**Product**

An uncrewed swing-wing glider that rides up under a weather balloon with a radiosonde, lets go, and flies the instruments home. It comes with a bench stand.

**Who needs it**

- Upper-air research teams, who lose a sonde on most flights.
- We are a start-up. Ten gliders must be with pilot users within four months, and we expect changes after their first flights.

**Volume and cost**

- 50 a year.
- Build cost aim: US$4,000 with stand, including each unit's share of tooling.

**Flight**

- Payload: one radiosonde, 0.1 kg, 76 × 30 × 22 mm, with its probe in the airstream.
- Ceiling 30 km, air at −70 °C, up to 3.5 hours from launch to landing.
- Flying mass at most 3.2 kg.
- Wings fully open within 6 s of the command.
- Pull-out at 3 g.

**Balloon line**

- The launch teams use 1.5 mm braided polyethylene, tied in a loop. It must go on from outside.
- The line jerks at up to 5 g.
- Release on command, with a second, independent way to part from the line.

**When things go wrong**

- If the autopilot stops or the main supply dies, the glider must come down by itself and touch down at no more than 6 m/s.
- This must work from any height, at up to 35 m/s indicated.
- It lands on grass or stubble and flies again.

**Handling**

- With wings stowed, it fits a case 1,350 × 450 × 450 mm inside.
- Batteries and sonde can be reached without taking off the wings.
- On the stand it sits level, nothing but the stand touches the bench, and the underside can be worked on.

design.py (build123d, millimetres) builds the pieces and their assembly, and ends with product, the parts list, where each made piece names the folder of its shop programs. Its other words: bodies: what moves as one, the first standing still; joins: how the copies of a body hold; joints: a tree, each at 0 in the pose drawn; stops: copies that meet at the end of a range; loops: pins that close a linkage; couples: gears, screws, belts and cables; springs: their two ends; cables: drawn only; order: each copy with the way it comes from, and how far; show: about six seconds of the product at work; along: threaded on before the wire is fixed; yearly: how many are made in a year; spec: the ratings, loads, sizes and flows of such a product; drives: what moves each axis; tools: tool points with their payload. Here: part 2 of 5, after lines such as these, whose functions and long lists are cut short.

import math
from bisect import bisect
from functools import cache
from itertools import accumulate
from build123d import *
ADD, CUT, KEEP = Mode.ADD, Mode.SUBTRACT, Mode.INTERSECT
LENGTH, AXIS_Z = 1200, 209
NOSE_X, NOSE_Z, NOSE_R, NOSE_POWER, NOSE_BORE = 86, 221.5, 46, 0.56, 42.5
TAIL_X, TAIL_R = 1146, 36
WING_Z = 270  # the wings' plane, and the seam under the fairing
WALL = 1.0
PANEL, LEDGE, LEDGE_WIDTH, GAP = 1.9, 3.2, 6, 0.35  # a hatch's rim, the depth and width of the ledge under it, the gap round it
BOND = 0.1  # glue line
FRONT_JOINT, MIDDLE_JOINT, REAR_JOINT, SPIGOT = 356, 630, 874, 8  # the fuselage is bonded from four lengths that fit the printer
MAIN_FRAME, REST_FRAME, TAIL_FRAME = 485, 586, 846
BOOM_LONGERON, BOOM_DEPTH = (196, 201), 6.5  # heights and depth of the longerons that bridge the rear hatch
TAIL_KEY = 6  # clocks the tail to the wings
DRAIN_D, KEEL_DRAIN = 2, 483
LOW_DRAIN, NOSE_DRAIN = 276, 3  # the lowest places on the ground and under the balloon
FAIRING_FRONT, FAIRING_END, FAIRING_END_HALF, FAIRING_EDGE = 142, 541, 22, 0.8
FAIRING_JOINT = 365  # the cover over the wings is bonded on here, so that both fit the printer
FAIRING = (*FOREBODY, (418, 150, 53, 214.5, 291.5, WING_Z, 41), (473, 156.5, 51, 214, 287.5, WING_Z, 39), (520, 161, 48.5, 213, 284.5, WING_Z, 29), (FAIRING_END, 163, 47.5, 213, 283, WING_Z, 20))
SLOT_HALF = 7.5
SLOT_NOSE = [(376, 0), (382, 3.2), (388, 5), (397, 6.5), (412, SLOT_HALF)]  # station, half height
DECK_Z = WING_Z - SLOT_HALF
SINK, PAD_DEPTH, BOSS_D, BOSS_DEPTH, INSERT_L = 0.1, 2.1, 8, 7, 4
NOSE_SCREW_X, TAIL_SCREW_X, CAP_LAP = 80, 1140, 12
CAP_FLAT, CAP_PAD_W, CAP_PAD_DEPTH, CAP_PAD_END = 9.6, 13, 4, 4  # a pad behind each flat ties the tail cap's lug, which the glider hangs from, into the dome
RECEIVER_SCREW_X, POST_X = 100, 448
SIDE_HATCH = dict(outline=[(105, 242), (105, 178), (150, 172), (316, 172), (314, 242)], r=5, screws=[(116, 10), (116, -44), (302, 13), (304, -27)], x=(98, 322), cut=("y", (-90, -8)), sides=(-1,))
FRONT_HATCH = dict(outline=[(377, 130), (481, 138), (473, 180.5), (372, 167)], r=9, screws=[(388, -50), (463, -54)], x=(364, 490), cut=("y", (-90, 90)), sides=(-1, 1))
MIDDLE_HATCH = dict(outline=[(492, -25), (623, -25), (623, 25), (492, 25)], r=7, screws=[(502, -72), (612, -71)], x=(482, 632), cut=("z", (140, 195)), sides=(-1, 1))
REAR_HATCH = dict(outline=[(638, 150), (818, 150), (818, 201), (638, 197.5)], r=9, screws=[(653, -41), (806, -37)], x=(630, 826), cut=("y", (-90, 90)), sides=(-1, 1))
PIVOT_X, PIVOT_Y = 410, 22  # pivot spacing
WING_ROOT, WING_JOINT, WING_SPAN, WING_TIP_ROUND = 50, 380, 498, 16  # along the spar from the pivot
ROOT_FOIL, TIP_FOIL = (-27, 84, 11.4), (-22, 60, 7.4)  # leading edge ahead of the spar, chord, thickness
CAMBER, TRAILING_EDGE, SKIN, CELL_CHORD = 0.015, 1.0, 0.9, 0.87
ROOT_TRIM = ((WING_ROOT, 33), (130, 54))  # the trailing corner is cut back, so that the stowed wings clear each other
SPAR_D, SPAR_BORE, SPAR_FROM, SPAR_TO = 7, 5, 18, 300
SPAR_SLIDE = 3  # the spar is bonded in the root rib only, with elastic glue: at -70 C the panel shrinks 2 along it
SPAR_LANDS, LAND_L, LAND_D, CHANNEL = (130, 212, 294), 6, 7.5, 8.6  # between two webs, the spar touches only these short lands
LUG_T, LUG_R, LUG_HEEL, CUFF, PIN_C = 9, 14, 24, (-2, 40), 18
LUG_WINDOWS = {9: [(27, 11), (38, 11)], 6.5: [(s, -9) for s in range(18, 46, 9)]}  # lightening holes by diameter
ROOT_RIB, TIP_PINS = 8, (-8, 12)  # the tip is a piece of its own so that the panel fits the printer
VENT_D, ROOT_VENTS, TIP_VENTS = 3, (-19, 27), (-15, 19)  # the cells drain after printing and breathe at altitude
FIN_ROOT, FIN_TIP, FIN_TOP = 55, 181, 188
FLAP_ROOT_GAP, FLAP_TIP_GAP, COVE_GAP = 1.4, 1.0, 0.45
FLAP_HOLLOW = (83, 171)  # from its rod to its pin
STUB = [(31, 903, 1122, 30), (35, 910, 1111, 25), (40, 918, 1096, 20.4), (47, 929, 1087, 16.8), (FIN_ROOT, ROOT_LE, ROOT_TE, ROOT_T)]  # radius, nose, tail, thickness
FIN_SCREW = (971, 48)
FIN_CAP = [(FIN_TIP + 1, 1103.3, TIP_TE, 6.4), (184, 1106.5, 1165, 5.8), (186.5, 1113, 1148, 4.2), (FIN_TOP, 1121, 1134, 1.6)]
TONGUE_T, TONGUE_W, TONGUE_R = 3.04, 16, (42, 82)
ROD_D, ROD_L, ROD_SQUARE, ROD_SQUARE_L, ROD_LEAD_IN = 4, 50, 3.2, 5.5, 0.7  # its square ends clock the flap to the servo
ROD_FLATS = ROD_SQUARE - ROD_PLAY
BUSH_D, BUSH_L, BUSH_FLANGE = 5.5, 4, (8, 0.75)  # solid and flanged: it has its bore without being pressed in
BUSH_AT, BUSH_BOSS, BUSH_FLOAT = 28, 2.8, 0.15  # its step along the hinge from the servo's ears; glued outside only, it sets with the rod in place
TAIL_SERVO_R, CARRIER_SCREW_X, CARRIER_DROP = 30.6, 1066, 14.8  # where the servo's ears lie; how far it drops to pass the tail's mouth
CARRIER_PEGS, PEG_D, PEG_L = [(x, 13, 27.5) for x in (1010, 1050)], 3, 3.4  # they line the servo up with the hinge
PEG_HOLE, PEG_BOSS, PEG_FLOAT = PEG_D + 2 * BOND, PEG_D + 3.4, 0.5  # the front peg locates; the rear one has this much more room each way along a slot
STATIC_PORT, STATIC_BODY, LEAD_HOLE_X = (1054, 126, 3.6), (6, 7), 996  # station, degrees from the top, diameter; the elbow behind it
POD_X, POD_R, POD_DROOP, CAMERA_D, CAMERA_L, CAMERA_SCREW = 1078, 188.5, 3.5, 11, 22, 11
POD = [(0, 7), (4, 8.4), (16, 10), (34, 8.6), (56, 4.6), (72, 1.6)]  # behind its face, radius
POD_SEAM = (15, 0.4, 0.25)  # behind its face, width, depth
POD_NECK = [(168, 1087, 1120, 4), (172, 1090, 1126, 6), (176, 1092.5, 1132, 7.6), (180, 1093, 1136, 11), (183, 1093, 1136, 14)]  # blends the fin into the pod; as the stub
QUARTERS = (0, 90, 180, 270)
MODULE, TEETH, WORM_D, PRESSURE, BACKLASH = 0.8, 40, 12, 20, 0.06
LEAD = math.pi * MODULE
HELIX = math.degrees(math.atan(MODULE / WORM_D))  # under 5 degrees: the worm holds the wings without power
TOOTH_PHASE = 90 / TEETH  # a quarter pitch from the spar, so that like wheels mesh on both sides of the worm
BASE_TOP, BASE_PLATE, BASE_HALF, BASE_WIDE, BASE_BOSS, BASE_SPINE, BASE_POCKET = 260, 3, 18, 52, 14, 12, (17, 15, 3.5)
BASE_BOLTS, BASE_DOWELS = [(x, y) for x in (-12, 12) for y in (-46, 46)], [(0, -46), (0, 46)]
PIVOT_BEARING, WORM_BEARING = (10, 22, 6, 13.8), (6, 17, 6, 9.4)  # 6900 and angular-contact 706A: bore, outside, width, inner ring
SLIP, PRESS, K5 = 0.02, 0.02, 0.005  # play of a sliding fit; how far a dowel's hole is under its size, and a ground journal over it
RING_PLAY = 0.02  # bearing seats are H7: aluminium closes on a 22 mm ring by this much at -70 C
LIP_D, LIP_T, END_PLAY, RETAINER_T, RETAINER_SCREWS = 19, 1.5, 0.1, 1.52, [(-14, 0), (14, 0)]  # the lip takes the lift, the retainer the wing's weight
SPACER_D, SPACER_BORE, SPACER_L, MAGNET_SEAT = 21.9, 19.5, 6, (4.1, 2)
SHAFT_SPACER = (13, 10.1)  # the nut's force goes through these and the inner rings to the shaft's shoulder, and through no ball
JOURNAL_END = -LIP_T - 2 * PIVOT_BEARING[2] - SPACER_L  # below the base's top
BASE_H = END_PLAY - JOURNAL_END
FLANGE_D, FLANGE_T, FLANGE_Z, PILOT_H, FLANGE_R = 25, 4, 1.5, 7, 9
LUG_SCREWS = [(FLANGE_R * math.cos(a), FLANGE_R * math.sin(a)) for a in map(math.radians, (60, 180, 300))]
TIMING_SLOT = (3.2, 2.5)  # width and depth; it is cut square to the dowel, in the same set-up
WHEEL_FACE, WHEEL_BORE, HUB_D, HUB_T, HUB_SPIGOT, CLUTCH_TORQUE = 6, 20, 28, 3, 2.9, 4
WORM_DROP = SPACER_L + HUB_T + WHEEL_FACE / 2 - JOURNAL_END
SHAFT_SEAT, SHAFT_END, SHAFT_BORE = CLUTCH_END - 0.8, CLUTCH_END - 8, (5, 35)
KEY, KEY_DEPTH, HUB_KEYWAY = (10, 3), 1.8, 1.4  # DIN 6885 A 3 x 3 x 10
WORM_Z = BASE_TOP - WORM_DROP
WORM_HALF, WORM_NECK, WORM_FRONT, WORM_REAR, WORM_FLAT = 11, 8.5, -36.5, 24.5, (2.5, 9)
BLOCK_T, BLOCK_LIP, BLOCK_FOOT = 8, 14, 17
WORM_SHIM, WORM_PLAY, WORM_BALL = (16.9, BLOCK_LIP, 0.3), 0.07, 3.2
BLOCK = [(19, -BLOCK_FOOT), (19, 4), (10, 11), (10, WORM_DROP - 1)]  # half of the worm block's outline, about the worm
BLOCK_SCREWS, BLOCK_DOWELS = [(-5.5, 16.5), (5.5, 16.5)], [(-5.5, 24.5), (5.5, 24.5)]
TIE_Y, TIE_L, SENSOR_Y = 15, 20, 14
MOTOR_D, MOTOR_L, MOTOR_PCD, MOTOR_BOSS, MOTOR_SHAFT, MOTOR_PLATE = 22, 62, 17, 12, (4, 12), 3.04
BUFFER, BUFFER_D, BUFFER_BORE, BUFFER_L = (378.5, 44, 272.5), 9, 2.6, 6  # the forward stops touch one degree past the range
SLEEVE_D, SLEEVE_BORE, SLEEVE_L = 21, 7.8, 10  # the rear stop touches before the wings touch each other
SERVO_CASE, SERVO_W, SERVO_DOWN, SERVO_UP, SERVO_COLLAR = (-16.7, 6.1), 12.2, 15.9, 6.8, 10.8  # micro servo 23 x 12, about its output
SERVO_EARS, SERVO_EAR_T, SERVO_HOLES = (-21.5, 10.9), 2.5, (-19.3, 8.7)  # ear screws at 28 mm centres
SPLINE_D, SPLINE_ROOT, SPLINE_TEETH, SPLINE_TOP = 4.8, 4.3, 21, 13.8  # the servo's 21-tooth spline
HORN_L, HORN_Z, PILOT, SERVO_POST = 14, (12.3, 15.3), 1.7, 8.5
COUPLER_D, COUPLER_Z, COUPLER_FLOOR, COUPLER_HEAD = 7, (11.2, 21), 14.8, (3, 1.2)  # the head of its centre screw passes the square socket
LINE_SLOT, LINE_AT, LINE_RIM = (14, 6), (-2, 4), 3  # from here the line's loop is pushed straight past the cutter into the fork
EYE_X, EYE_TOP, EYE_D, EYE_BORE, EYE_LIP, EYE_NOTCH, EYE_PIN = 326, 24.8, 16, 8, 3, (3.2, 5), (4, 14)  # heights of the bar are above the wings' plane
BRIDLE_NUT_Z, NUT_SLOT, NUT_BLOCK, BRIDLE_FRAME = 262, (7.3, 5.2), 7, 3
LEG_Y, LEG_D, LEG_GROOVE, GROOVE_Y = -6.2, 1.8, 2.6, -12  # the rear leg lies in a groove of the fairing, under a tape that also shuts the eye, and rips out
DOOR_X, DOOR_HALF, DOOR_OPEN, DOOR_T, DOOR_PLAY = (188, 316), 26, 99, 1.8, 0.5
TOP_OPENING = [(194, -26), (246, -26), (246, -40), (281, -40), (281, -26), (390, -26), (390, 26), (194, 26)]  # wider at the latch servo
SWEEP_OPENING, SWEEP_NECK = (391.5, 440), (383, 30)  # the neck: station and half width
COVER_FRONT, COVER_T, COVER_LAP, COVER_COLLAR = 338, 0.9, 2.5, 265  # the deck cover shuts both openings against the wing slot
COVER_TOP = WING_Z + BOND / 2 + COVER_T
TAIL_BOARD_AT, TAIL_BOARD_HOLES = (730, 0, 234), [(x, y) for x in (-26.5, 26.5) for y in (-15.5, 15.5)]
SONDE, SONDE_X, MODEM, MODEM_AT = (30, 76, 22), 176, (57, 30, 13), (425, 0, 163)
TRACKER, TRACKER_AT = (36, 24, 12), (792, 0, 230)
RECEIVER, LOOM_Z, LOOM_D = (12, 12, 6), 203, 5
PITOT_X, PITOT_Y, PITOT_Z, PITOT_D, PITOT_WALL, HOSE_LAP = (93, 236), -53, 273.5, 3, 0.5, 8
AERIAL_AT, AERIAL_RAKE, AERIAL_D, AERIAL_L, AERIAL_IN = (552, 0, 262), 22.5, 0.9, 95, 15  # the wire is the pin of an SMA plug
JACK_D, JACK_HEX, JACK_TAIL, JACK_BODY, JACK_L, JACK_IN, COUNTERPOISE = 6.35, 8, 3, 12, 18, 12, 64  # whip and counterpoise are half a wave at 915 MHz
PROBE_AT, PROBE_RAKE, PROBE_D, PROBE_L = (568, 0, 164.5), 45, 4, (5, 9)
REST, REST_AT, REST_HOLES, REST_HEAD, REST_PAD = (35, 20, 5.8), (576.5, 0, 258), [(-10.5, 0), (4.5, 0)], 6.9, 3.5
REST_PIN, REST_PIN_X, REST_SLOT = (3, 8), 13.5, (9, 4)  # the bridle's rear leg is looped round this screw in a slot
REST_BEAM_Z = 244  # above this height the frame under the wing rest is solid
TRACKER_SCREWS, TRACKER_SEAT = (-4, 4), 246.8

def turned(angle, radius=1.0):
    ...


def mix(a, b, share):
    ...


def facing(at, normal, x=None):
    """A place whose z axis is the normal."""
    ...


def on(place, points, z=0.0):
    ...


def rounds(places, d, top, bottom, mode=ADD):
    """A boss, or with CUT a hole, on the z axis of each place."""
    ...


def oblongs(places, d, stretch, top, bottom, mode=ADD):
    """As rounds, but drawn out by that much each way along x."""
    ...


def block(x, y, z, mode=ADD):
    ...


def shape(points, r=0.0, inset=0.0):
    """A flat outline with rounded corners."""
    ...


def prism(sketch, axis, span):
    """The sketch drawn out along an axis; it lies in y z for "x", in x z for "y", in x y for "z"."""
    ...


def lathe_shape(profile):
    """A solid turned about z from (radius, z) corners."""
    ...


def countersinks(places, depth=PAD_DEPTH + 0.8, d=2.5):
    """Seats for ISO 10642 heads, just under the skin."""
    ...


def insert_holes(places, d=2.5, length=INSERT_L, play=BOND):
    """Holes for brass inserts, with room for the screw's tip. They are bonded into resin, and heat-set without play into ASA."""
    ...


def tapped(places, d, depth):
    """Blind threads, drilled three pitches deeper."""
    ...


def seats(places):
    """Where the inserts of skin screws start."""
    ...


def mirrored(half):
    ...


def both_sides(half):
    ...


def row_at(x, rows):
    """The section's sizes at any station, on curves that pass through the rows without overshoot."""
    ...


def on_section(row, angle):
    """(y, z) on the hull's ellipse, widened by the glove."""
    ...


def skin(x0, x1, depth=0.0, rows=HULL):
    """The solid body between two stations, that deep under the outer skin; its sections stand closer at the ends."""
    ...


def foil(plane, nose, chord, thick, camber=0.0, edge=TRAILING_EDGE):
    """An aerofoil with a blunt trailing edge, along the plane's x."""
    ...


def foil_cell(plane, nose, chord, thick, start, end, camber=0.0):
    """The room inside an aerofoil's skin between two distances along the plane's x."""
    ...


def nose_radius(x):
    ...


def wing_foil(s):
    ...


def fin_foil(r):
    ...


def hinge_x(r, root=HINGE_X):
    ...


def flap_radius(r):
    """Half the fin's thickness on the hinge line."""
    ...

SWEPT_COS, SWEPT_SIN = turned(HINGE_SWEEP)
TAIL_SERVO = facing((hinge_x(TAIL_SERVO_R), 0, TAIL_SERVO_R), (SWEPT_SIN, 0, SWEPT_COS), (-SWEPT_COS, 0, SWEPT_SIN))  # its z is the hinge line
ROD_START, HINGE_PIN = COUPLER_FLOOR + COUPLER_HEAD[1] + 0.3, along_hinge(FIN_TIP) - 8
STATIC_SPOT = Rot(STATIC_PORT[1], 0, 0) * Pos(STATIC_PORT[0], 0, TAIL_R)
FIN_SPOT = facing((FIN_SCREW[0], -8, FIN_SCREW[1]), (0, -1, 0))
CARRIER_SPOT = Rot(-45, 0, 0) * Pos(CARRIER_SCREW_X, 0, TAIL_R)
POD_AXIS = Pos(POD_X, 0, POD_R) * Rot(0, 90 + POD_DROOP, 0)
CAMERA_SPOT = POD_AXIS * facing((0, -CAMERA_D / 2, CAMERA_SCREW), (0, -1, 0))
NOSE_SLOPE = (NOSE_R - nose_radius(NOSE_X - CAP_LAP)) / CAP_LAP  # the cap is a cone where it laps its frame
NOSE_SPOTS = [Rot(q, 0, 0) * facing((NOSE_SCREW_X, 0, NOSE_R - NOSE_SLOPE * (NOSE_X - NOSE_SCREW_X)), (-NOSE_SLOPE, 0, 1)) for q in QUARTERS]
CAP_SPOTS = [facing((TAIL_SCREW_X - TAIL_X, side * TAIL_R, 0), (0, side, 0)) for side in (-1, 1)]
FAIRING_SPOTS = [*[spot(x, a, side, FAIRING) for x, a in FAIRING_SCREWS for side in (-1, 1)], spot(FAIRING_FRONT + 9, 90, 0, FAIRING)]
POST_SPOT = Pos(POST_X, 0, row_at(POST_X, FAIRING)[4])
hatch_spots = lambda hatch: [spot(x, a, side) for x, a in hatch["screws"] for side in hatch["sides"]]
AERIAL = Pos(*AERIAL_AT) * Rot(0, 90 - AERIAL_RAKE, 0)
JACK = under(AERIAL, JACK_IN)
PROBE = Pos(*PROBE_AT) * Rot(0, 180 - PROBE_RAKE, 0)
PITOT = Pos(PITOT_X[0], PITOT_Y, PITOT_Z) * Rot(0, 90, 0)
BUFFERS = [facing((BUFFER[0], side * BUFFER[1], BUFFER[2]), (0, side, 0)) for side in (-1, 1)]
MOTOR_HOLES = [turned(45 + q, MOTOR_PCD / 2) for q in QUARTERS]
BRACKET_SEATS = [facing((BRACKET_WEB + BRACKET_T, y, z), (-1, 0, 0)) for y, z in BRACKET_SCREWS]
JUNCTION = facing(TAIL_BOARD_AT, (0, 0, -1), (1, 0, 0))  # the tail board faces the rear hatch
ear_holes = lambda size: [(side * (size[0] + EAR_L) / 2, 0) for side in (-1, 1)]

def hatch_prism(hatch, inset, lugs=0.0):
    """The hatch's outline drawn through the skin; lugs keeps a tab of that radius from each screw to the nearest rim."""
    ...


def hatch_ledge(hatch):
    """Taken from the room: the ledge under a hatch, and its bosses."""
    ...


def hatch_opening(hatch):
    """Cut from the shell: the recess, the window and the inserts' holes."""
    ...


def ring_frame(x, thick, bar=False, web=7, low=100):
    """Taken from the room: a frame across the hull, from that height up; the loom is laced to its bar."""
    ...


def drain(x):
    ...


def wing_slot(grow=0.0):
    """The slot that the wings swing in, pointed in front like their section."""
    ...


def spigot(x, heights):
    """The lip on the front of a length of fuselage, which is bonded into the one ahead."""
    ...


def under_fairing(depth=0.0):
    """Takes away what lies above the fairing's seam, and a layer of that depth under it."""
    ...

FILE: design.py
def make_centre_fuselage():
    shelf_top, shelf_in = BASE_TOP - BASE_PLATE, 40.5
    bolts, dowels = [[(PIVOT_X + x, y, shelf_top) for x, y in holes] for holes in (BASE_BOLTS, BASE_DOWELS)]
    rest_x, rest_z = (REST_AT[0] - REST[0] / 2, REST_AT[0] + REST[0] / 2), REST_AT[2]
    rest_screws = on(Pos(*REST_AT), REST_HOLES)
    with BuildPart() as room:
        add(skin(FRONT_JOINT - 1, MIDDLE_JOINT + 1, WALL))
        under_fairing(WALL)
        add(wing_slot(WALL), mode=CUT)  # deck under the wings
        hatch_ledge(FRONT_HATCH)
        hatch_ledge(MIDDLE_HATCH)
        ring_frame(FRONT_JOINT - 2, 4)
        ring_frame(MAIN_FRAME, 2, bar=True)
        ring_frame(REST_FRAME, BRIDLE_FRAME, low=LOOM_Z)  # takes the pull of the bridle's rear leg
        block((REST_FRAME, REST_FRAME + BRIDLE_FRAME), (-90, 90), (REST_BEAM_Z, WING_Z), CUT)
        for side in (-1, 1):  # two frames and a shelf on each side carry the sweep unit
            block((PIVOT_X - BASE_HALF, PIVOT_X + BASE_HALF), (side * shelf_in, side * 90), (shelf_top - 3, DECK_Z), CUT)
            for x in {x for x, _, _ in bolts}:
                block((x - 1.2, x + 1.2), (side * shelf_in, side * 90), (176, DECK_Z), CUT)
            block((FRONT_JOINT, SWEEP_OPENING[0]), (side * (BUFFER[1] - 3), side * (BUFFER[1] - 1)), (DECK_Z - 6, WING_Z), CUT)  # rib under the forward stop
        block((SWEEP_OPENING[1], MAIN_FRAME + 1), (-1, 1), (DECK_Z - 8, DECK_Z), CUT)  # rib under the rear stop
        rounds(bolts, 10.4, 0, -9, CUT)
        rounds(dowels, BOSS_D, 0, -10, CUT)
        rounds(BUFFERS, BUFFER_D + 1 + 2 * WALL, 15, -1, CUT)  # troughs under the forward stops
        block((rest_x[0] - 2, rest_x[1] + 2), (-REST[1] / 2 - 1.5, REST[1] / 2 + 1.5), (rest_z - REST_PAD, WING_Z), CUT)
        rounds([AERIAL], 5, 0, -JACK_IN, CUT)
        rounds([JACK], JACK_D + 3.5, 2, -6, CUT)
    with BuildPart() as shell:
        add(skin(FRONT_JOINT, MIDDLE_JOINT))
        under_fairing()
        add(wing_slot(), mode=CUT)
        add(room.part, mode=CUT)
        add(spigot(FRONT_JOINT, (170, 238)))
        hatch_opening(FRONT_HATCH)
        hatch_opening(MIDDLE_HATCH)
        add(prism(shape(TOP_OPENING, 2), "z", (WORM_Z, WING_Z + 1)), mode=CUT)
        block(SWEEP_OPENING, (-BASE_WIDE - 0.5, BASE_WIDE + 0.5), (shelf_top, WING_Z + 1), CUT)
        block((SWEEP_NECK[0], PIVOT_X), (-SWEEP_NECK[1], SWEEP_NECK[1]), (shelf_top, WING_Z + 1), CUT)
        rounds(BUFFERS, BOSS_D, 0, -10)  # lugs of the forward stops
        rounds(BUFFERS, BUFFER_D + 1, 14, 0, CUT)
        for side in (-1, 1):  # each buffer bears on a block, and not on its screw
            back = BUFFER[0] - BUFFER_D / 2
            block((back - 6, back), (side * (BUFFER[1] - 10), side * (BUFFER[1] + BUFFER_L)), (WING_Z - WALL, BUFFER[2] + 3))
        rounds([POST_SPOT], BOSS_D, -PAD_DEPTH - 0.02, DECK_Z - 0.6 - POST_SPOT.position.Z)
        rounds([(POST_X, 0, DECK_Z)], BOSS_D + 2, COVER_TOP - WING_Z, -0.6)  # shoulder of the rear stop
        block(rest_x, (-REST[1] / 2, REST[1] / 2), (rest_z - 2, rest_z))  # flat seat of the wing rest
        block((rest_x[0] - 0.3, rest_x[1] + 0.3), (-REST[1] / 2 - 0.3, REST[1] / 2 + 0.3), (rest_z, WING_Z), CUT)
        insert_holes([*seats([POST_SPOT]), *BUFFERS])
        rounds(rest_screws, 3.4, 1, -REST_PAD - 1, CUT)
        block((rest_x[1] - REST_SLOT[0], rest_x[1]), (LEG_Y - REST_SLOT[1] / 2, LEG_Y + REST_SLOT[1] / 2), (rest_z - 1, rest_z + 1), CUT)  # room for the loop
        insert_holes(bolts, 4, 8)
        rounds(dowels, 3 + BOND, 1, -9, CUT)
        rounds([AERIAL], AERIAL_D + 2 * BOND, 8, -JACK_IN - 1, CUT)
        rounds([JACK], JACK_D + 2 * BOND, 0, -7, CUT)
        drain(KEEL_DRAIN)
    return shell.part


def make_rear_fuselage():
    tracker_screws = [(TRACKER_AT[0] + x, 0, TRACKER_SEAT) for x in TRACKER_SCREWS]
    with BuildPart() as room:
        add(skin(MIDDLE_JOINT - 1, REAR_JOINT + 1, WALL))
        hatch_ledge(REAR_HATCH)
        ring_frame(MIDDLE_JOINT - 2, 4, bar=True)
        ring_frame(TAIL_FRAME, 2)
        add(prism(shape(mirrored([(60, z) for z in BOOM_LONGERON])), "x", (MIDDLE_JOINT + 1, TAIL_FRAME + 1))[0] - skin(MIDDLE_JOINT - 1, REAR_JOINT + 1, BOOM_DEPTH), mode=CUT)
        rounds(on(JUNCTION, TAIL_BOARD_HOLES), 5.5, 0, -20, CUT)
        block((REAR_JOINT - SPIGOT - 3, REAR_JOINT - 1), (-TAIL_KEY / 2, TAIL_KEY / 2), (AXIS_Z + TAIL_R - 3 * WALL, WING_Z), CUT)
        block((TRACKER_AT[0] - 10, TRACKER_AT[0] + 10), (-6, 6), (TRACKER_AT[2] + TRACKER[2], 260), CUT)
    with BuildPart() as shell:
        add(skin(MIDDLE_JOINT, REAR_JOINT))
        add(room.part, mode=CUT)
        add(spigot(MIDDLE_JOINT, (188, WING_Z)))
        hatch_opening(REAR_HATCH)
        rounds(on(JUNCTION, TAIL_BOARD_HOLES), PILOT, 0, -5.8, CUT)
        rounds(tracker_screws, 5.2, 2, 0, CUT)
        rounds(tracker_screws, 2.9, 0, -8, CUT)
    return shell.part


def tongue_outline(grow=0.0):
    """The fin's tongue in station and radius; it slides in along the hinge line."""
    half, root = (TONGUE_W / 2 + grow) / SWEPT_COS, FIN_SCREW[0] + (FIN_ROOT - FIN_SCREW[1]) * SWEPT_SIN / SWEPT_COS
    low, high = TONGUE_R[0] - grow, TONGUE_R[1] + grow
    return [(hinge_x(low, root) - half, low), (hinge_x(low, root) + half, low), (hinge_x(high, root) + half, high), (hinge_x(high, root) - half, high)]


def make_tail_fuselage():
    tube, quarters = [Rot(0, 90, 0)], [Rot(q, 0, 0) for q in QUARTERS]
    cap_spots = [Pos(TAIL_X, 0, 0) * p for p in CAP_SPOTS]
    front_pegs, rear_pegs = [[q * Pos(*p) for q in quarters] for p in CARRIER_PEGS]
    stub = Solid.make_loft([foil(Plane.XY.offset(r), nose, tail - nose, thick) for r, nose, tail, thick in STUB])
    with BuildPart() as cell:
        add(Solid.make_loft([foil_cell(Plane.XY.offset(r - WALL * (r == FIN_ROOT)), nose, tail - nose, thick - 0.5, nose + 9, nose + 0.92 * (tail - nose)) for r, nose, tail, thick in STUB]))
        add(prism(shape(tongue_outline(1.6)), "y", (-20, 20)), mode=CUT)  # socket of the tongue
        rounds([TAIL_SERVO], BUSH_FLANGE[0] + 2.4, 39, BUSH_AT - BUSH_BOSS, CUT)  # boss of the bush
    with BuildPart() as room:
        rounds(tube, 2 * (TAIL_R - WALL), REAR_JOINT + 3, TAIL_X + 1)
        rounds(tube, 2 * (TAIL_R - 2 * WALL - BOND), REAR_JOINT - SPIGOT - 1, REAR_JOINT + 4)
        rounds([*[q * CARRIER_SPOT for q in quarters], *cap_spots, STATIC_SPOT], 9, 0, -PAD_DEPTH, CUT)
        rounds(front_pegs, PEG_BOSS, 8, 0, CUT)
        oblongs(rear_pegs, PEG_BOSS, PEG_FLOAT, 8, 0, CUT)
    with BuildPart() as shell:
        rounds(tube, 2 * TAIL_R, REAR_JOINT, TAIL_X)
        rounds(tube, 2 * (TAIL_R - WALL - BOND), REAR_JOINT - SPIGOT, REAR_JOINT)
        chamfer(shell.edges().sort_by(Axis.X)[0], 0.4)
        block((REAR_JOINT - SPIGOT, REAR_JOINT - 0.5), (-TAIL_KEY / 2 - BOND / 2, TAIL_KEY / 2 + BOND / 2), (0, TAIL_R), CUT)  # slot for the key
        with Locations(*quarters):
            add(stub)
        add(room.part, mode=CUT)
        with Locations(*quarters):
            add(cell.part, mode=CUT)
            add(prism(shape(tongue_outline(0.15)), "y", (-TONGUE_T / 2 - 0.15, TONGUE_T / 2 + 0.15)), mode=CUT)
        rounds([q * TAIL_SERVO for q in quarters], BUSH_D + 2 * BUSH_FLOAT, BUSH_AT + 1, COUPLER_Z[1], CUT)
        rounds([q * TAIL_SERVO for q in quarters], BUSH_FLANGE[0] + 2 * BUSH_FLOAT, 40, BUSH_AT, CUT)  # the step under its flange
        rounds(front_pegs, PEG_HOLE, PEG_L + 0.3, -1, CUT)
        oblongs(rear_pegs, PEG_HOLE, PEG_FLOAT, PEG_L + 0.3, -1, CUT)
        countersinks([q * FIN_SPOT for q in quarters], 11)
        countersinks([*[q * CARRIER_SPOT for q in quarters], *cap_spots])
        rounds([(LEAD_HOLE_X, 0, FIN_ROOT)], 6, 1, -4, CUT)  # the camera's lead
        rounds([STATIC_SPOT], STATIC_PORT[2] + BOND, 1, -3, CUT)
    return shell.part


def door_outline(grow=0.0):
    x0, x1, left, right = DOOR_X[0] - grow, DOOR_X[1] + grow, -DOOR_HALF - grow, DOOR_HALF + 5 * grow
    return prism(shape([(x0, left), (x1, left), (x1, right), (x0, right)], 3 - grow), "z", (WING_Z, 320))


@cache
def fairing_plan():
    """The fairing seen from above: round behind, and trimmed over the slot to where its edge is blunt."""
    def edge(x):
        line = [on_section(row_at(x, FAIRING), angle / 4) for angle in range(361)]
        k = bisect([z for _, z in line], WING_Z + SLOT_HALF + FAIRING_EDGE)
        (y0, z0), (y1, z1) = line[k - 1 : k + 1]
        return x, y0 + (y1 - y0) * (WING_Z + SLOT_HALF + FAIRING_EDGE - z0) / (z1 - z0)

    with BuildSketch() as plan:
        with BuildLine():
            side = Spline(*map(edge, range(400, FAIRING_END - 6, 12)))
            end = Spline(side @ 1, (FAIRING_END - 0.5, FAIRING_END_HALF), tangents=(side % 1, (0, -1)), tangent_scalars=(1, 1))
            Polyline(side @ 0, (370, 85), (100, 85), (100, 0), (FAIRING_END - 0.5, 0), end @ 1)
        make_face()
        mirror(about=Plane.XZ)
    return plan.sketch


def leg_groove(end, grow=0.0):
    """The groove for the bridle's rear leg, as far as a station; it dips under the door's rear edge."""
    floor = lambda x, depth: (x, row_at(x, FAIRING)[4] - depth - grow)
    line, half = [floor(DOOR_X[1] - 1, 5.2), *[floor(x, LEG_GROOVE) for x in range(DOOR_X[1] + 12, end + 24, 20)]], LEG_D / 2 + 0.2 + grow
    return prism(shape([*line, (line[-1][0], 320), (line[0][0], 320)]), "y", (GROOVE_Y - half, GROOVE_Y + half))


def fairing_shell(x0, x1, spots):
    """A length of the fairing, with its half of the rib ahead of the slot."""
    with BuildPart() as room:
        add(skin(x0 - 1, x1 + 1, WALL, FAIRING))
        rounds(spots, 9, -0.6, -PAD_DEPTH, CUT)
        block((FAIRING_JOINT - 1.5, FAIRING_JOINT + 1.5), (-100, 100), (WING_Z - 1, 320), CUT)
        if x0 < PITOT_X[1]:
            rounds([PITOT], 6.6, PITOT_X[1] - PITOT_X[0] - HOSE_LAP, 100, CUT)  # socket of the pitot tube
        add(leg_groove(x1, WALL), mode=CUT)
    with BuildPart() as shell:
        add(skin(x0, x1, 0, FAIRING))
        add(room.part, mode=CUT)
        add(prism(fairing_plan(), "z", (WING_Z + 0.15, 320)), mode=KEEP)
        add(leg_groove(x1), mode=CUT)
        block((FAIRING_JOINT - 2, FAIRING_JOINT + 2), (-SWEEP_NECK[1] - COVER_LAP - GAP, SWEEP_NECK[1] + COVER_LAP + GAP), (WING_Z, COVER_TOP + BOND), CUT)  # the rib stands on the deck cover
        countersinks(spots)
    return shell.part


def make_fairing():
    with BuildPart() as fairing:
        add(fairing_shell(FAIRING_FRONT + GAP, FAIRING_JOINT, FAIRING_SPOTS))
        add(door_outline(GAP), mode=CUT)
        with BuildSketch(Plane.XY.offset(WING_Z)):  # notch for the bridle's eye
            SlotCenterPoint((DOOR_X[1], 0), (EYE_X, 0), EYE_D + 2 * GAP)
        extrude(amount=2 * EYE_TOP, mode=CUT)
        rounds([PITOT], PITOT_D + 2 * BOND, PITOT_X[1] - PITOT_X[0], 0, CUT)
    return fairing.part


def make_wing_cover():
    with BuildPart() as cover:
        add(fairing_shell(FAIRING_JOINT, FAIRING_END, [POST_SPOT]))
        add(wing_slot(), mode=CUT)
    return cover.part


def make_deck_cover():
    """Lies on the deck and on the slot's floor. Its collars keep running water from the pivots."""
    neck, wide, step, end = SWEEP_NECK[1] + COVER_LAP, BASE_WIDE + 0.5 + COVER_LAP, SWEEP_OPENING[0] - COVER_LAP, SWEEP_OPENING[1] + COVER_LAP
    half, pivots = [(COVER_FRONT, neck), (step, neck), (step, wide), (end, wide)], [(PIVOT_X, side * PIVOT_Y, DECK_Z + 0.5) for side in (-1, 1)]
    with BuildSketch() as section:
        with BuildLine():
            for z in (COVER_TOP - COVER_T, COVER_TOP):
                floor = Spline(*[(x, z - h) for x, h in SLOT_NOSE], tangents=((1, -0.75), (1, 0)), tangent_scalars=(0.8, 1))
                Polyline((COVER_FRONT, COVER_TOP - COVER_T / 2), (COVER_FRONT, z), floor @ 0)
                Polyline(floor @ 1, (end, z - SLOT_HALF), (end, COVER_TOP - COVER_T / 2 - SLOT_HALF))
        make_face()
    with BuildPart() as collars:
        rounds(pivots, FLANGE_D + 3, COVER_COLLAR - DECK_Z - 0.5, 0)
        add(Pos(0, 0, COVER_T / 2) * wing_slot()[0], mode=KEEP)
    with BuildPart() as cover:
        add(prism(section.sketch, "y", (-wide - 1, wide + 1)))
        add(prism(shape(both_sides(half)), "z", (DECK_Z, COVER_TOP + 1)), mode=KEEP)
        add(collars.part)
        rounds(pivots, FLANGE_D + 1, 10, -1, CUT)
    return cover.part


def hatch_panel(hatch, posts=()):
    """A hatch, thinner inside its rim, with screw posts for what it carries."""
    with BuildPart() as recess:
        add(hatch_prism(hatch, LEDGE_WIDTH + 1) & skin(*hatch["x"], WALL - 0.1))
        rounds(hatch_spots(hatch), 13, 1, -5, CUT)
    with BuildPart() as room:
        add(skin(*hatch["x"], PANEL))
        add(recess.part)
        if posts:
            rounds(posts, 5.5, 0, -30, CUT)
        if hatch is MIDDLE_HATCH:
            rounds([PROBE], PROBE_D + 3, 2, -PROBE_L[0] + 0.5, CUT)
    with BuildPart() as panel:
        add(hatch_prism(hatch, 0) & skin(*hatch["x"]))
        add(room.part, mode=CUT)
        countersinks(hatch_spots(hatch))
        if posts:
            rounds(posts, PILOT, 0, -5.8, CUT)
        if hatch is MIDDLE_HATCH:
            rounds([PROBE], PROBE_D + 2 * BOND, PROBE_L[1], -PROBE_L[0], CUT)
    return panel.part


def make_side_hatch():
    return hatch_panel(SIDE_HATCH)


def make_front_hatch():
    return hatch_panel(FRONT_HATCH, on(Pos(*MODEM_AT), ear_holes(MODEM)))


def make_middle_hatch():
    return hatch_panel(MIDDLE_HATCH)


def make_rear_hatch():
    return hatch_panel(REAR_HATCH)


def make_nose_cap():
    lap, rim = NOSE_X - CAP_LAP, PAD_DEPTH + 0.05
    stations = [lap * (k / 10) ** 2 for k in range(11)]
    inward = lambda x: Vector(NOSE_POWER * nose_radius(x), -x).normalized() * WALL
    inner = [(1.5 * WALL, 0), *[Vector(x, nose_radius(x)) + inward(x) for x in [*stations[2:-1], lap - 2.5]]]
    ends = dict(tangents=((0, 1), (1, NOSE_SLOPE)), tangent_scalars=(1, 1))
    with BuildPart() as cap:
        with BuildSketch():
            with BuildLine():
                outside = Spline(*[(x, nose_radius(x)) for x in stations], **ends)
                inside = Spline(*inner, **ends)
                Polyline(outside @ 1, (NOSE_X, NOSE_R), (NOSE_X, NOSE_R - rim), (lap, nose_radius(lap) - rim), inside @ 1)
                Line(outside @ 0, inside @ 0)
            make_face()
        revolve(axis=Axis.X)
        countersinks(NOSE_SPOTS)
        rounds([facing((NOSE_DRAIN, nose_radius(NOSE_DRAIN), 0), (-1, 1, 0))], DRAIN_D - 0.5, 1, -2.5, CUT)
    return cap.part


def make_nose_frame():
    front, rim, plug = NOSE_X - CAP_LAP, PAD_DEPTH + 0.12, NOSE_BORE - BOND
    lip = nose_radius(front) - rim
    with BuildPart() as frame:
        with BuildSketch():
            add(shape([(front, lip), (NOSE_X, NOSE_R - rim), (NOSE_X, plug), (NOSE_X + 6.5, plug), (NOSE_X + 7, plug - 0.5), (NOSE_X + 7, plug - 1.5), (NOSE_X - 2, plug - 1.5), (front, lip - 1.5)]))
        revolve(axis=Axis.X)
        rounds(NOSE_SPOTS, BOSS_D, -PAD_DEPTH - 0.6, -BOSS_DEPTH)
        insert_holes(seats(NOSE_SPOTS))
    return frame.part


def make_tail_cap():
    depth, plug = LENGTH - TAIL_X, TAIL_R - WALL - 0.15
    with BuildPart() as room:
        with BuildSketch():
            Ellipse(depth - WALL, TAIL_R - WALL)
            add(shape([(2, 0), (60, 0), (60, 40), (2, 40)]), mode=KEEP)
            add(shape([(-CAP_LAP - 1, 0), (3, 0), (3, plug - WALL), (-CAP_LAP - 1, plug - WALL)]))
        revolve(axis=Axis.X)
        rounds(BRACKET_SEATS, BOSS_D, 0, -30, CUT)
        with BuildSketch(Plane.YZ.offset(depth - LINE_RIM)):  # the rim that the line bears on
            with Locations(LINE_AT):
                SlotOverall(*[size + 2 * LINE_RIM for size in LINE_SLOT], rotation=90)
        extrude(amount=LINE_RIM, mode=CUT)
        for side in (-1, 1):
            block((-CAP_LAP - 1, 0), (side * (TAIL_R - BOSS_DEPTH), side * TAIL_R), (-BOSS_D / 2, BOSS_D / 2), CUT)
            block((-CAP_LAP - 1, CAP_PAD_END), (side * (TAIL_R - CAP_PAD_DEPTH), side * TAIL_R), (-CAP_PAD_W / 2, CAP_PAD_W / 2), CUT)
    with BuildPart() as cap:
        with BuildSketch():
            Ellipse(depth, TAIL_R)
            add(shape([(0, 0), (60, 0), (60, 40), (0, 40)]), mode=KEEP)
            add(shape([(-CAP_LAP, 0), (0, 0), (0, plug), (1 - CAP_LAP, plug), (-CAP_LAP, plug - 0.3)]))
        revolve(axis=Axis.X)
        add(room.part, mode=CUT)
        for side in (-1, 1):  # flats that pass the pads in the fuselage and clock the cap
            block((-CAP_LAP - 1, 0), (side * (TAIL_R - PAD_DEPTH - 0.03), side * TAIL_R), (-CAP_FLAT / 2, CAP_FLAT / 2), CUT)
        insert_holes([*seats(CAP_SPOTS), *BRACKET_SEATS])
        with BuildSketch(Plane.YZ.offset(depth - 6)):  # the balloon's line comes in here
            with Locations(LINE_AT):
                SlotOverall(*LINE_SLOT, rotation=90)
        extrude(amount=8, mode=CUT)
    return cap.part


# ================================================================ wings: x along the spar from the pivot, y aft
def wing_section(s):
    return foil(Plane.YZ.offset(s), *wing_foil(s), CAMBER)


def spanwise(s, c=0.0):
    return Pos(s, c, 0) * Rot(0, 90, 0)


def wing_cell(s, start=None, end=None):
    """The room inside the wing's skin, from its nose or a web to a web or its tail."""
    (s0, c0), (s1, c1), (nose, chord, _) = *ROOT_TRIM, wing_foil(s)
    tail = min(nose + CELL_CHORD * chord, c0 + (c1 - c0) * (s - s0) / (s1 - s0) - 1.5)
    return foil_cell(Plane.YZ.offset(s), *wing_foil(s), start or nose + 2.4, end or tail, CAMBER)


def tip_joint():
    """Cut into both ribs at the tip's joint: holes for the pins, and vents."""
    rounds([spanwise(WING_JOINT, c) for c in TIP_PINS], 2 + BOND, 6.3, -6.3, CUT)
    rounds([spanwise(WING_JOINT, c) for c in TIP_VENTS], VENT_D, ROOT_RIB + 1, -ROOT_RIB - 1, CUT)


def make_left_wing():
    (s0, c0), (s1, c1) = ROOT_TRIM
    sleeve, end = CHANNEL / 2 + SKIN, SPAR_TO + SPAR_SLIDE + VENT_D
    webs = [(WING_ROOT + ROOT_RIB, sleeve), (s1, sleeve), (end + SKIN, sleeve), (end + 12, SKIN / 2), (WING_JOINT - ROOT_RIB, SKIN / 2)]
    bays = list(zip([WING_ROOT + ROOT_RIB, *[s + LAND_L / 2 for s in SPAR_LANDS]], [*[s - LAND_L / 2 for s in SPAR_LANDS], end]))
    drains = [*[start + VENT_D for start, _ in bays[:-1]], *[stop - VENT_D for _, stop in bays]]
    with BuildPart() as wing:
        add(Solid.make_loft([wing_section(WING_ROOT), wing_section(WING_JOINT)], True))
        add(prism(shape([(s0 - 1, c0), (s0, c0), (s1, c1), (s1, c1 + 20), (s0 - 1, c1 + 20)]), "z", (-10, 10)), mode=CUT)
        add(Solid.make_loft([wing_cell(s, end=-web) for s, web in webs], True), mode=CUT)
        add(Solid.make_loft([wing_cell(s, start=web) for s, web in webs], True), mode=CUT)
        for bay in bays:  # the spar's channel; each bay drains into both cells
            add(Solid.make_loft([wing_cell(s, -CHANNEL / 2, CHANNEL / 2) for s in bay], True), mode=CUT)
        rounds([facing((s, 0, 0), (0, 1, 0)) for s in drains], VENT_D, sleeve + 0.5, -sleeve - 0.5, CUT)
        rounds([spanwise(s) for s in SPAR_LANDS], LAND_D, LAND_L / 2 + 0.5, -LAND_L / 2 - 0.5, CUT)
        rounds([spanwise(WING_ROOT)], SPAR_D + 4 * BOND, ROOT_RIB + 0.5, -1, CUT)  # the glue goes here, and no further
        rounds([spanwise(WING_ROOT, PIN_C)], 3 + BOND, 6.5, -1, CUT)  # incidence pin
        rounds([spanwise(WING_ROOT, c) for c in ROOT_VENTS], VENT_D, ROOT_RIB + 1, -1, CUT)
        tip_joint()
    return wing.part

def make_left_wing_tip():
    def section(s, full):
        nose, chord, thick = wing_foil(s)
        back = 26 * (1 - full)
        return foil(Plane.YZ.offset(s), nose + back, chord - back, thick * full, CAMBER)

    start = WING_SPAN - WING_TIP_ROUND
    with BuildPart() as tip:
        add(Solid.make_loft([section(WING_JOINT, 1), section(start, 1)], True))
        add(Solid.make_loft([section(start + WING_TIP_ROUND * turned(a)[1] / turned(76)[1], turned(a)[0]) for a in (0, 19, 38, 57, 76)]))
        for side in (dict(end=-SKIN / 2), dict(start=SKIN / 2)):
            add(Solid.make_loft([wing_cell(s, **side) for s in (WING_JOINT + ROOT_RIB, start - 1)], True), mode=CUT)
        tip_joint()
    return tip.part


def other_hand(part):
    with BuildPart() as mirrored_part:
        add(part)
        mirror(about=Plane.XZ, mode=Mode.REPLACE)
    return mirrored_part.part


def make_right_wing():
    return other_hand(make_left_wing())


def make_right_wing_tip():
    return other_hand(make_left_wing_tip())


def lug_outline():
    heel = Vector(WING_ROOT, LUG_HEEL)
    touch = Vector(*turned(math.degrees(math.atan2(heel.Y, heel.X) + math.acos(LUG_R / heel.length)), LUG_R))
    with BuildSketch() as outline:
        with BuildLine():
            Polyline((0, -LUG_R), (WING_ROOT, -LUG_R), heel, touch)
            ThreePointArc(touch, (-LUG_R, 0), (0, -LUG_R))
        make_face()
        fillet(outline.vertices().group_by(Axis.X)[-1], 1.5)
    return outline.sketch


def make_root_lug():
    with BuildPart() as lug:
        extrude(lug_outline(), amount=LUG_T / 2, both=True)
        Hole(PIVOT_BEARING[0] / 2)
        with Locations(*LUG_SCREWS):
            Hole(1.7)
        with Locations((FLANGE_R, 0)):
            Hole((3 + SLIP) / 2)  # dowel
        for d, windows in LUG_WINDOWS.items():
            with Locations(*windows):
                Hole(d / 2)
        rounds([spanwise(WING_ROOT)], SPAR_D + BOND, 0, SPAR_FROM - WING_ROOT, CUT)
        rounds([spanwise(WING_ROOT, PIN_C)], 3 - PRESS, 0, -6, CUT)
    return lug.part


def make_root_cuff():
    with BuildPart() as cuff:
        with BuildSketch(Plane.YZ.offset(CUFF[0])):
            with Locations((-LUG_R, 0)):
                Ellipse(-ROOT_FOIL[0] - LUG_R, LUG_T / 2)
                Rectangle(40, 20, align=(Align.MIN, Align.CENTER), mode=CUT)
        extrude(amount=CUFF[1] - CUFF[0])
    return cuff.part


# ================================================================ tail surfaces: x is the station, z the radius
def flap_flank(r, share, depth=0.0):
    """Station and half thickness at a share of the way from the hinge to the trailing edge, that deep under the skin."""
    nose, chord, _ = fin_foil(r)
    return mix((hinge_x(r), flap_radius(r) - depth), (nose + chord, TRAILING_EDGE / 2 - depth), share)


def flap_section(r, share=1.0, depth=0.0):
    (x, half), (tail, edge) = flap_flank(r, 0, depth), flap_flank(r, share, depth)
    corners = [(x, -half, r), (tail, -edge, r), (tail, edge, r), (x, half, r)]
    return Wire([Edge.make_ellipse(half / SWEPT_COS, half, Plane((x, 0, r)), 90, 270), *[Edge.make_line(a, b) for a, b in zip(corners, corners[1:])]])


def tail_surface(pod):
    cove = lambda r: Wire([Edge.make_ellipse((flap_radius(r) + COVE_GAP) / SWEPT_COS, flap_radius(r) + COVE_GAP, Plane((hinge_x(r), 0, r)))])
    lip = lambda r: (hinge_x(r) - (flap_radius(r) / 2 + 0.9) / SWEPT_COS, r)
    cell = lambda r: foil_cell(Plane.XY.offset(r), *fin_foil(r), fin_foil(r)[0] + 4, hinge_x(r) - (flap_radius(r) + COVE_GAP + SKIN) / SWEPT_COS)
    with BuildPart() as room:
        add(Solid.make_loft([cell(FIN_ROOT - 1), cell(FIN_TIP - 2)], True))
        add(prism(shape(tongue_outline(SKIN + BOND)), "y", (-TONGUE_T / 2 - WALL - BOND, TONGUE_T / 2 + WALL + BOND)), mode=CUT)  # socket of the tongue
        add(prism(shape(tongue_outline(SKIN + BOND + 0.2)) - shape(tongue_outline(-1.5)), "y", (-20, 20)), mode=CUT)  # webs from its rim to both skins
    with BuildPart() as fin:
        add(Solid.make_loft([foil(Plane.XY.offset(FIN_ROOT), *fin_foil(FIN_ROOT)), *[foil(Plane.XY.offset(r), nose, tail - nose, thick) for r, nose, tail, thick in FIN_CAP[:1]]], True))
        add(Solid.make_loft([foil(Plane.XY.offset(r), nose, tail - nose, thick) for r, nose, tail, thick in FIN_CAP]))
        if pod:
            with BuildSketch(Plane.XZ, mode=Mode.PRIVATE) as profile:
                with BuildLine():
                    side = Spline(*[(r, x) for x, r in POD])
                    Polyline(side @ 1, (0, POD[-1][0] + 1), (0, 0), side @ 0)
                make_face()
                with Locations((max(r for _, r in POD) - POD_SEAM[2], POD_SEAM[0])):
                    Rectangle(1, POD_SEAM[1], align=(Align.MIN, Align.CENTER), mode=CUT)
            add(POD_AXIS * Solid.revolve(profile.sketch.face(), 360, Axis.Z))
            add(Solid.make_loft([foil(Plane.XY.offset(r), nose, tail - nose, thick) for r, nose, tail, thick in POD_NECK]))
        add(room.part, mode=CUT)
        add(prism(shape([lip(FIN_ROOT - 1), (1200, FIN_ROOT - 1), (1200, FIN_TIP), lip(FIN_TIP)]), "y", (-20, 20)), mode=CUT)  # the flap's bay
        add(Solid.make_loft([cove(FIN_ROOT - 1), cove(FIN_TIP)], True), mode=CUT)
        add(prism(shape(tongue_outline(BOND)), "y", (-TONGUE_T / 2 - BOND, TONGUE_T / 2 + BOND)), mode=CUT)
        rounds([TAIL_SERVO], 2 + BOND, HINGE_PIN + 24, HINGE_PIN, CUT)
        if pod:
            rounds([POD_AXIS], CAMERA_D + 0.3, CAMERA_L, -1, CUT)
            add(POD_AXIS * lathe_shape([(0, 0), (CAMERA_D / 2 - 1, 0), (CAMERA_D / 2 - 1, CAMERA_L + 1), (7.5, CAMERA_L + 4), (6.8, 36), (3, 54), (0, 54)]), mode=CUT)
            rounds([(POD_X + CAMERA_L + 10, 0, POD_R - 2)], 3, 0, -18, CUT)  # the lead goes down into the fin
            rounds([CAMERA_SPOT], 3.5 + BOND, 6, -1, CUT)
    return fin.part


def make_fin():
    return tail_surface(pod=False)


def make_camera_fin():
    return tail_surface(pod=True)


def flap_cell(r):
    """The room in the flap behind its rod, open at the root."""
    ends = [flap_flank(r, share, SKIN) for share in (0.11, 0.7)]
    return Wire.make_polygon([(x, y, r) for x, y in [*ends, *[(x, -y) for x, y in ends[::-1]]]])


def make_flap():
    with BuildPart() as flap:
        add(Solid.make_loft([flap_section(FIN_ROOT + FLAP_ROOT_GAP), flap_section(FIN_TIP - FLAP_TIP_GAP)], True))
        add(Solid.make_loft([flap_cell(FIN_ROOT), flap_cell(FLAP_HOLLOW[0])], True), mode=CUT)
        add(Solid.make_loft([flap_section(r, 0.7, SKIN) for r in FLAP_HOLLOW], True), mode=CUT)
        rounds([TAIL_SERVO], ROD_D + BOND, ROD_START + ROD_L - ROD_SQUARE_L + 0.3, 20, CUT)
        with Locations(TAIL_SERVO * Pos(0, 0, ROD_START + ROD_L)):
            Box(ROD_FLATS + BOND, ROD_FLATS + BOND, ROD_SQUARE_L + 1, align=(Align.CENTER, Align.CENTER, Align.MAX), mode=CUT)
        rounds([TAIL_SERVO], 2.3, HINGE_PIN + 12, HINGE_PIN - 0.2, CUT)
    return flap.part


def make_fin_tongue():
    """In its flat: x is the station from the screw, y the radius from it."""
    with BuildPart() as tongue:
        extrude(shape([(x - FIN_SCREW[0], r - FIN_SCREW[1]) for x, r in tongue_outline()], 2), amount=TONGUE_T / 2, both=True)
        Hole(2.5 / 2)  # M2.5
    return tongue.part


def make_torque_rod():
    with BuildPart() as rod:
        rounds([Pos()], ROD_D, ROD_L, 0)
        chamfer(rod.edges().filter_by(GeomType.CIRCLE), ROD_LEAD_IN)
        with BuildSketch(Plane.XY, Plane.XY.offset(ROD_L - ROD_SQUARE_L)):
            Circle(ROD_D)
            Rectangle(ROD_FLATS, ROD_FLATS, mode=CUT)
        extrude(amount=ROD_SQUARE_L, mode=CUT)
    return rod.part


def spline_outline(grow=0.0):
    return [turned(180 * k / SPLINE_TEETH, (SPLINE_ROOT if k % 2 else SPLINE_D) / 2 + grow) for k in range(2 * SPLINE_TEETH)]


def make_servo_coupler():
    """Screwed onto the servo's spline; the rod's square plugs into it."""
    with BuildPart() as coupler:
        rounds([Pos()], COUPLER_D, *COUPLER_Z)
        add(prism(shape(spline_outline(SLIP / 2)), "z", (0, SPLINE_TOP)), mode=CUT)
        rounds([Pos()], 2.2, *COUPLER_Z, CUT)
        with BuildSketch(Plane.XY.offset(COUPLER_FLOOR)):
            Rectangle(ROD_SQUARE, ROD_SQUARE)
        extrude(amount=COUPLER_Z[1], mode=CUT)
        with Locations((0, 0, COUPLER_Z[1])):
            Cone(ROD_SQUARE / 2 - 0.1, ROD_SQUARE / 2 + ROD_LEAD_IN, ROD_LEAD_IN + 0.1, align=(Align.CENTER, Align.CENTER, Align.MAX), mode=CUT)
    return coupler.part


def make_servo_carrier():
    side, web, low = SERVO_W / 2 + 0.2, 2, CARRIER_DROP + SERVO_W / 2 + 0.5  # dropped, its web passes the next servo
    front, rear = SERVO_CASE[1] + 0.2, SERVO_CASE[0] - 0.2
    posts = [[(front, 0), (front + 5, 0), (front + 5, -SERVO_POST), (front, -SERVO_POST)], [(rear, 0), (rear, -SERVO_POST), (-22, -SERVO_POST), (-25.5, -5), (-25.5, 16), (SERVO_EARS[0] - 0.3, 16), (SERVO_EARS[0] - 0.3, 0)]]
    with BuildPart() as carrier:
        add(prism(shape([(1003, 26), (1009, low), (CARRIER_SCREW_X + 4, low), (CARRIER_SCREW_X + 4, 28), (1030, 33.3), (1003, 33.3)]), "y", (side, side + web)))
        for outline in posts:
            add(TAIL_SERVO * prism(shape(outline), "y", (-side - 0.2, 4))[0])
        add(prism(shape([(side + 1, low), (14, 17), (20, 21), (side + 1, 28)]), "x", (CARRIER_SCREW_X - 2, CARRIER_SCREW_X + 4)))
        for x, y, z in CARRIER_PEGS:
            block((x - 3, x + 3), (side + 1, y + 2.5), (z - 4, z))
            add(Pos(x, y, z) * lathe_shape([(0, 0), (PEG_D / 2, 0), (PEG_D / 2, PEG_L - 0.8), (PEG_D / 2 - 0.6, PEG_L), (0, PEG_L)]))
        rounds([CARRIER_SPOT], BOSS_D, -PAD_DEPTH, -12)
        insert_holes(seats([CARRIER_SPOT]), play=0)
        rounds([TAIL_SERVO * Pos(x, 0, 0) for x in SERVO_HOLES], PILOT, 0, -SERVO_POST - 1, CUT)
    return carrier.part


# ================================================================ sweep unit
def base_body_outline():
    with BuildSketch() as outline:
        Rectangle(2 * BASE_HALF, 2 * BASE_SPINE)
        with Locations((0, -PIVOT_Y), (0, PIVOT_Y)):
            Circle(BASE_BOSS)
        fillet([v for v in outline.vertices() if abs(abs(v.Y) - BASE_SPINE) < 0.01 and abs(v.X) < BASE_HALF - 1], 3.5)
    return outline.sketch


def base_ends(holes):
    return [facing((side * BASE_HALF, y, z - WORM_DROP), (side, 0, 0)) for side in (-1, 1) for y, z in holes]


def make_sweep_base():
    bores, bottom = [(0, -PIVOT_Y, 0), (0, PIVOT_Y, 0)], facing((0, 0, -BASE_H), (0, 0, -1), (1, 0, 0))
    with BuildPart() as base:
        with BuildSketch():
            RectangleRounded(2 * BASE_HALF, 2 * BASE_WIDE, 5)
        extrude(amount=-BASE_PLATE)
        extrude(base_body_outline(), amount=BASE_H, dir=(0, 0, -1))
        with BuildSketch(Plane.XY.offset(-BASE_H)):
            RectangleRounded(*BASE_POCKET)
        extrude(amount=BASE_H - BASE_PLATE, mode=CUT)
        rounds(bores, PIVOT_BEARING[1] + RING_PLAY, -LIP_T, -BASE_H, CUT)  # H7
        rounds(bores, LIP_D, 0, -BASE_H, CUT)
        with Locations(*on(bottom, [b[:2] for b in bores])):
            Cone(PIVOT_BEARING[1] / 2 - 0.1, PIVOT_BEARING[1] / 2 + 0.3, 0.4, align=(Align.CENTER, Align.CENTER, Align.MAX), mode=CUT)
        with Locations(*BASE_BOLTS):
            Hole(4.5 / 2)
        with Locations(*BASE_DOWELS):
            Hole(3.1 / 2)
        tapped(on(bottom, RETAINER_SCREWS), 2.5, 6)
        tapped(base_ends(BLOCK_SCREWS), 3, 6.5)
        rounds(base_ends(BLOCK_DOWELS), 3 - PRESS, 0, -6, CUT)
    return base.part


def make_bearing_retainer():
    with BuildPart() as retainer:
        with BuildSketch():
            add(base_body_outline())
            RectangleRounded(*BASE_POCKET, mode=CUT)
            with Locations((0, -PIVOT_Y), (0, PIVOT_Y)):
                Circle(LIP_D / 2, mode=CUT)
            with Locations(*RETAINER_SCREWS):
                Circle(2.9 / 2, mode=CUT)
        extrude(amount=RETAINER_T)
    return retainer.part


def make_bearing_spacer():
    with BuildPart() as spacer:
        rounds([Pos()], SPACER_D, SPACER_L, 0)
        Hole(SPACER_BORE / 2)
    return spacer.part


def make_shaft_spacer():
    return ring(*SHAFT_SPACER, SPACER_L)


def shaft_profile():
    """(radius, z) from the pilot's top down to the threaded end."""
    r, slip, top = (PIVOT_BEARING[0] + K5) / 2, (PIVOT_BEARING[0] - SLIP) / 2, FLANGE_Z + FLANGE_T
    upper = [(slip - 0.5, top + PILOT_H), (slip, top + PILOT_H - 0.5), (slip, top), (FLANGE_D / 2, top)]
    lower = [(FLANGE_D / 2, FLANGE_Z), (SHAFT_SPACER[0] / 2, FLANGE_Z), (SHAFT_SPACER[0] / 2, -LIP_T), (r, -LIP_T), (r, JOURNAL_END - 0.5), (slip, JOURNAL_END - 1), (slip, SHAFT_SEAT + 0.3), (slip - 0.3, SHAFT_SEAT)]
    thread = [(3.1, SHAFT_SEAT), (3.1, SHAFT_SEAT - 2), (4, SHAFT_SEAT - 2), (4, SHAFT_END + 0.8), (3.2, SHAFT_END)]  # M8 and its relief
    return upper + lower + thread


def make_pivot_shaft():
    profile, top = shaft_profile(), FLANGE_Z + FLANGE_T
    with BuildPart() as shaft:
        add(lathe_shape([(0, profile[0][1]), *profile, (0, SHAFT_END)]))
        rounds([(0, 0, top + PILOT_H)], SHAFT_BORE[0], 0, -SHAFT_BORE[1], CUT)
        rounds([(0, 0, SHAFT_END)], *MAGNET_SEAT, 0, CUT)  # the encoder's magnet
        rounds([(x, y, top) for x, y in LUG_SCREWS], 3, 0, -FLANGE_T, CUT)  # M3
        rounds([(FLANGE_R, 0, top)], 3 - PRESS, 0, -FLANGE_T, CUT)  # dowel
        block((-TIMING_SLOT[0] / 2, TIMING_SLOT[0] / 2), (-FLANGE_R, FLANGE_R), (top + PILOT_H - TIMING_SLOT[1], top + PILOT_H), CUT)
        with BuildSketch(Plane.YZ.offset(PIVOT_BEARING[0] / 2 - KEY_DEPTH)):
            with Locations((0, -WORM_DROP)):
                SlotOverall(*KEY, rotation=90)
        extrude(amount=KEY_DEPTH + 1, mode=CUT)
    return shaft.part


def wheel_section(z):
    """Involute teeth, turned by the helix at that height."""
    pitch, twist = MODULE * TEETH / 2, TOOTH_PHASE + math.degrees(z * math.tan(math.radians(HELIX)) / (MODULE * TEETH / 2))
    base, root, tip = pitch * math.cos(math.radians(PRESSURE)), pitch - 1.25 * MODULE, pitch + MODULE
    involute = lambda r: math.tan(a := math.acos(min(base / r, 1))) - a
    half = lambda r: math.degrees((LEAD / 2 - BACKLASH) / 2 / pitch + involute(pitch) - involute(r))
    edges = []
    for k in range(TEETH):
        at = lambda r, side, k=k: (*turned(twist + k * 360 / TEETH + side * half(r), r), z)
        edges += [Edge.make_three_point_arc(at(root, -1), at(pitch, -1), at(tip, -1)), Edge.make_line(at(tip, -1), at(tip, 1))]
        edges += [Edge.make_three_point_arc(at(tip, 1), at(pitch, 1), at(root, 1)), Edge.make_line(at(root, 1), at(root, -1, k + 1))]
    return Wire(edges)


def make_worm_wheel():
    with BuildPart() as wheel:
        add(Solid.make_loft([wheel_section(-WHEEL_FACE / 2), wheel_section(WHEEL_FACE / 2)], True))
        Hole(WHEEL_BORE / 2)
    return wheel.part


def hub_profile():
    """(radius, z) from the spigot's end; the friction face lies at z = 0."""
    spigot = WHEEL_BORE / 2 - SLIP
    return [(spigot - 0.3, HUB_SPIGOT), (spigot, HUB_SPIGOT - 0.3), (spigot, 0), (HUB_D / 2, 0), (HUB_D / 2, -HUB_T)]


def make_clutch_hub():
    with BuildPart() as hub:
        add(lathe_shape([(0, HUB_SPIGOT), *hub_profile(), (0, -HUB_T)]))
        Hole(PIVOT_BEARING[0] / 2)
        block((0, PIVOT_BEARING[0] / 2 + HUB_KEYWAY), (-(KEY[1] + SLIP) / 2, (KEY[1] + SLIP) / 2), (-10, 10), CUT)
    return hub.part


def groove_width(r):
    return LEAD / 2 + BACKLASH + 2 * (r - WORM_D / 2) * math.tan(math.radians(PRESSURE))


def worm_profile():
    tip, neck, journal, shoulder = WORM_D / 2 + MODULE, WORM_NECK / 2, (WORM_BEARING[0] + K5) / 2, BASE_HALF - WORM_PLAY / 2
    rear = [(tip, WORM_HALF - 1), (tip - 1, WORM_HALF), (neck, WORM_HALF), (neck, shoulder), (journal, shoulder)]
    return [(journal - 0.3, WORM_FRONT), (journal, WORM_FRONT + 0.3), *[(r, -z) for r, z in rear[::-1]], *rear, (journal, WORM_REAR - 0.3), (journal - 0.3, WORM_REAR)]


def make_worm():
    root, over = WORM_D / 2 - 1.25 * MODULE, WORM_D / 2 + MODULE + 0.2
    gap = Plane.XZ * shape([(root, -groove_width(root) / 2), (over, -groove_width(over) / 2), (over, groove_width(over) / 2), (root, groove_width(root) / 2)]).face()
    turn = Solid.sweep(gap, Wire([Edge.make_helix(LEAD, LEAD, WORM_D / 2)]), is_frenet=True)
    with BuildPart() as worm:
        add(Rot(0, 0, 45) * lathe_shape([(0, WORM_FRONT), *worm_profile(), (0, WORM_REAR)]))
        for k in range(-5, 5):
            add(Pos(0, 0, k * LEAD) * turn, mode=CUT)
        block((-5, 5), (-5, -WORM_FLAT[0]), (WORM_FRONT, WORM_FRONT + WORM_FLAT[1]), CUT)  # for the coupling's set screw
    return worm.part


def block_outline():
    return shape(mirrored(BLOCK), 3.5)


def block_feet():
    return [facing((side * SENSOR_Y, -BLOCK_FOOT, BLOCK_T / 2), (0, -1, 0)) for side in (-1, 1)]


def make_worm_block():
    with BuildPart() as plate:
        extrude(block_outline(), amount=BLOCK_T)
        rounds([Pos()], WORM_BEARING[1] + RING_PLAY, WORM_BEARING[2] + WORM_SHIM[2], 0, CUT)  # H7
        Cone(WORM_BEARING[1] / 2 + 0.3, WORM_BEARING[1] / 2 - 0.1, 0.4, align=(Align.CENTER, Align.CENTER, Align.MIN), mode=CUT)
        Hole(BLOCK_LIP / 2)
        with Locations(*BLOCK_SCREWS):
            Hole(3.4 / 2)
        with Locations(*BLOCK_DOWELS):
            Hole((3 + SLIP) / 2)
        with Locations((-TIE_Y, 0), (TIE_Y, 0)):
            Hole(3 / 2)  # M3
        tapped(block_feet(), 2.5, 6)
    return plate.part


def make_motor_plate():
    with BuildPart() as plate:
        extrude(shape(mirrored([(10, -12), (TIE_Y + 5, -4), (TIE_Y + 5, 4), (10, 12)]), 3), amount=MOTOR_PLATE)
        Hole(MOTOR_BOSS / 2 + 0.1)
        with Locations(*MOTOR_HOLES):
            Hole(2.7 / 2)
        with Locations((-TIE_Y, 0), (TIE_Y, 0)):
            Hole(3.4 / 2)
    return plate.part


def ring(outer, bore, length):
    with BuildPart() as part:
        rounds([Pos()], outer, length, 0)
        Hole(bore / 2)
    return part.part


def make_stop_buffer():
    return ring(BUFFER_D, BUFFER_BORE, BUFFER_L)


def make_stop_sleeve():
    return ring(SLEEVE_D, SLEEVE_BORE, SLEEVE_L)
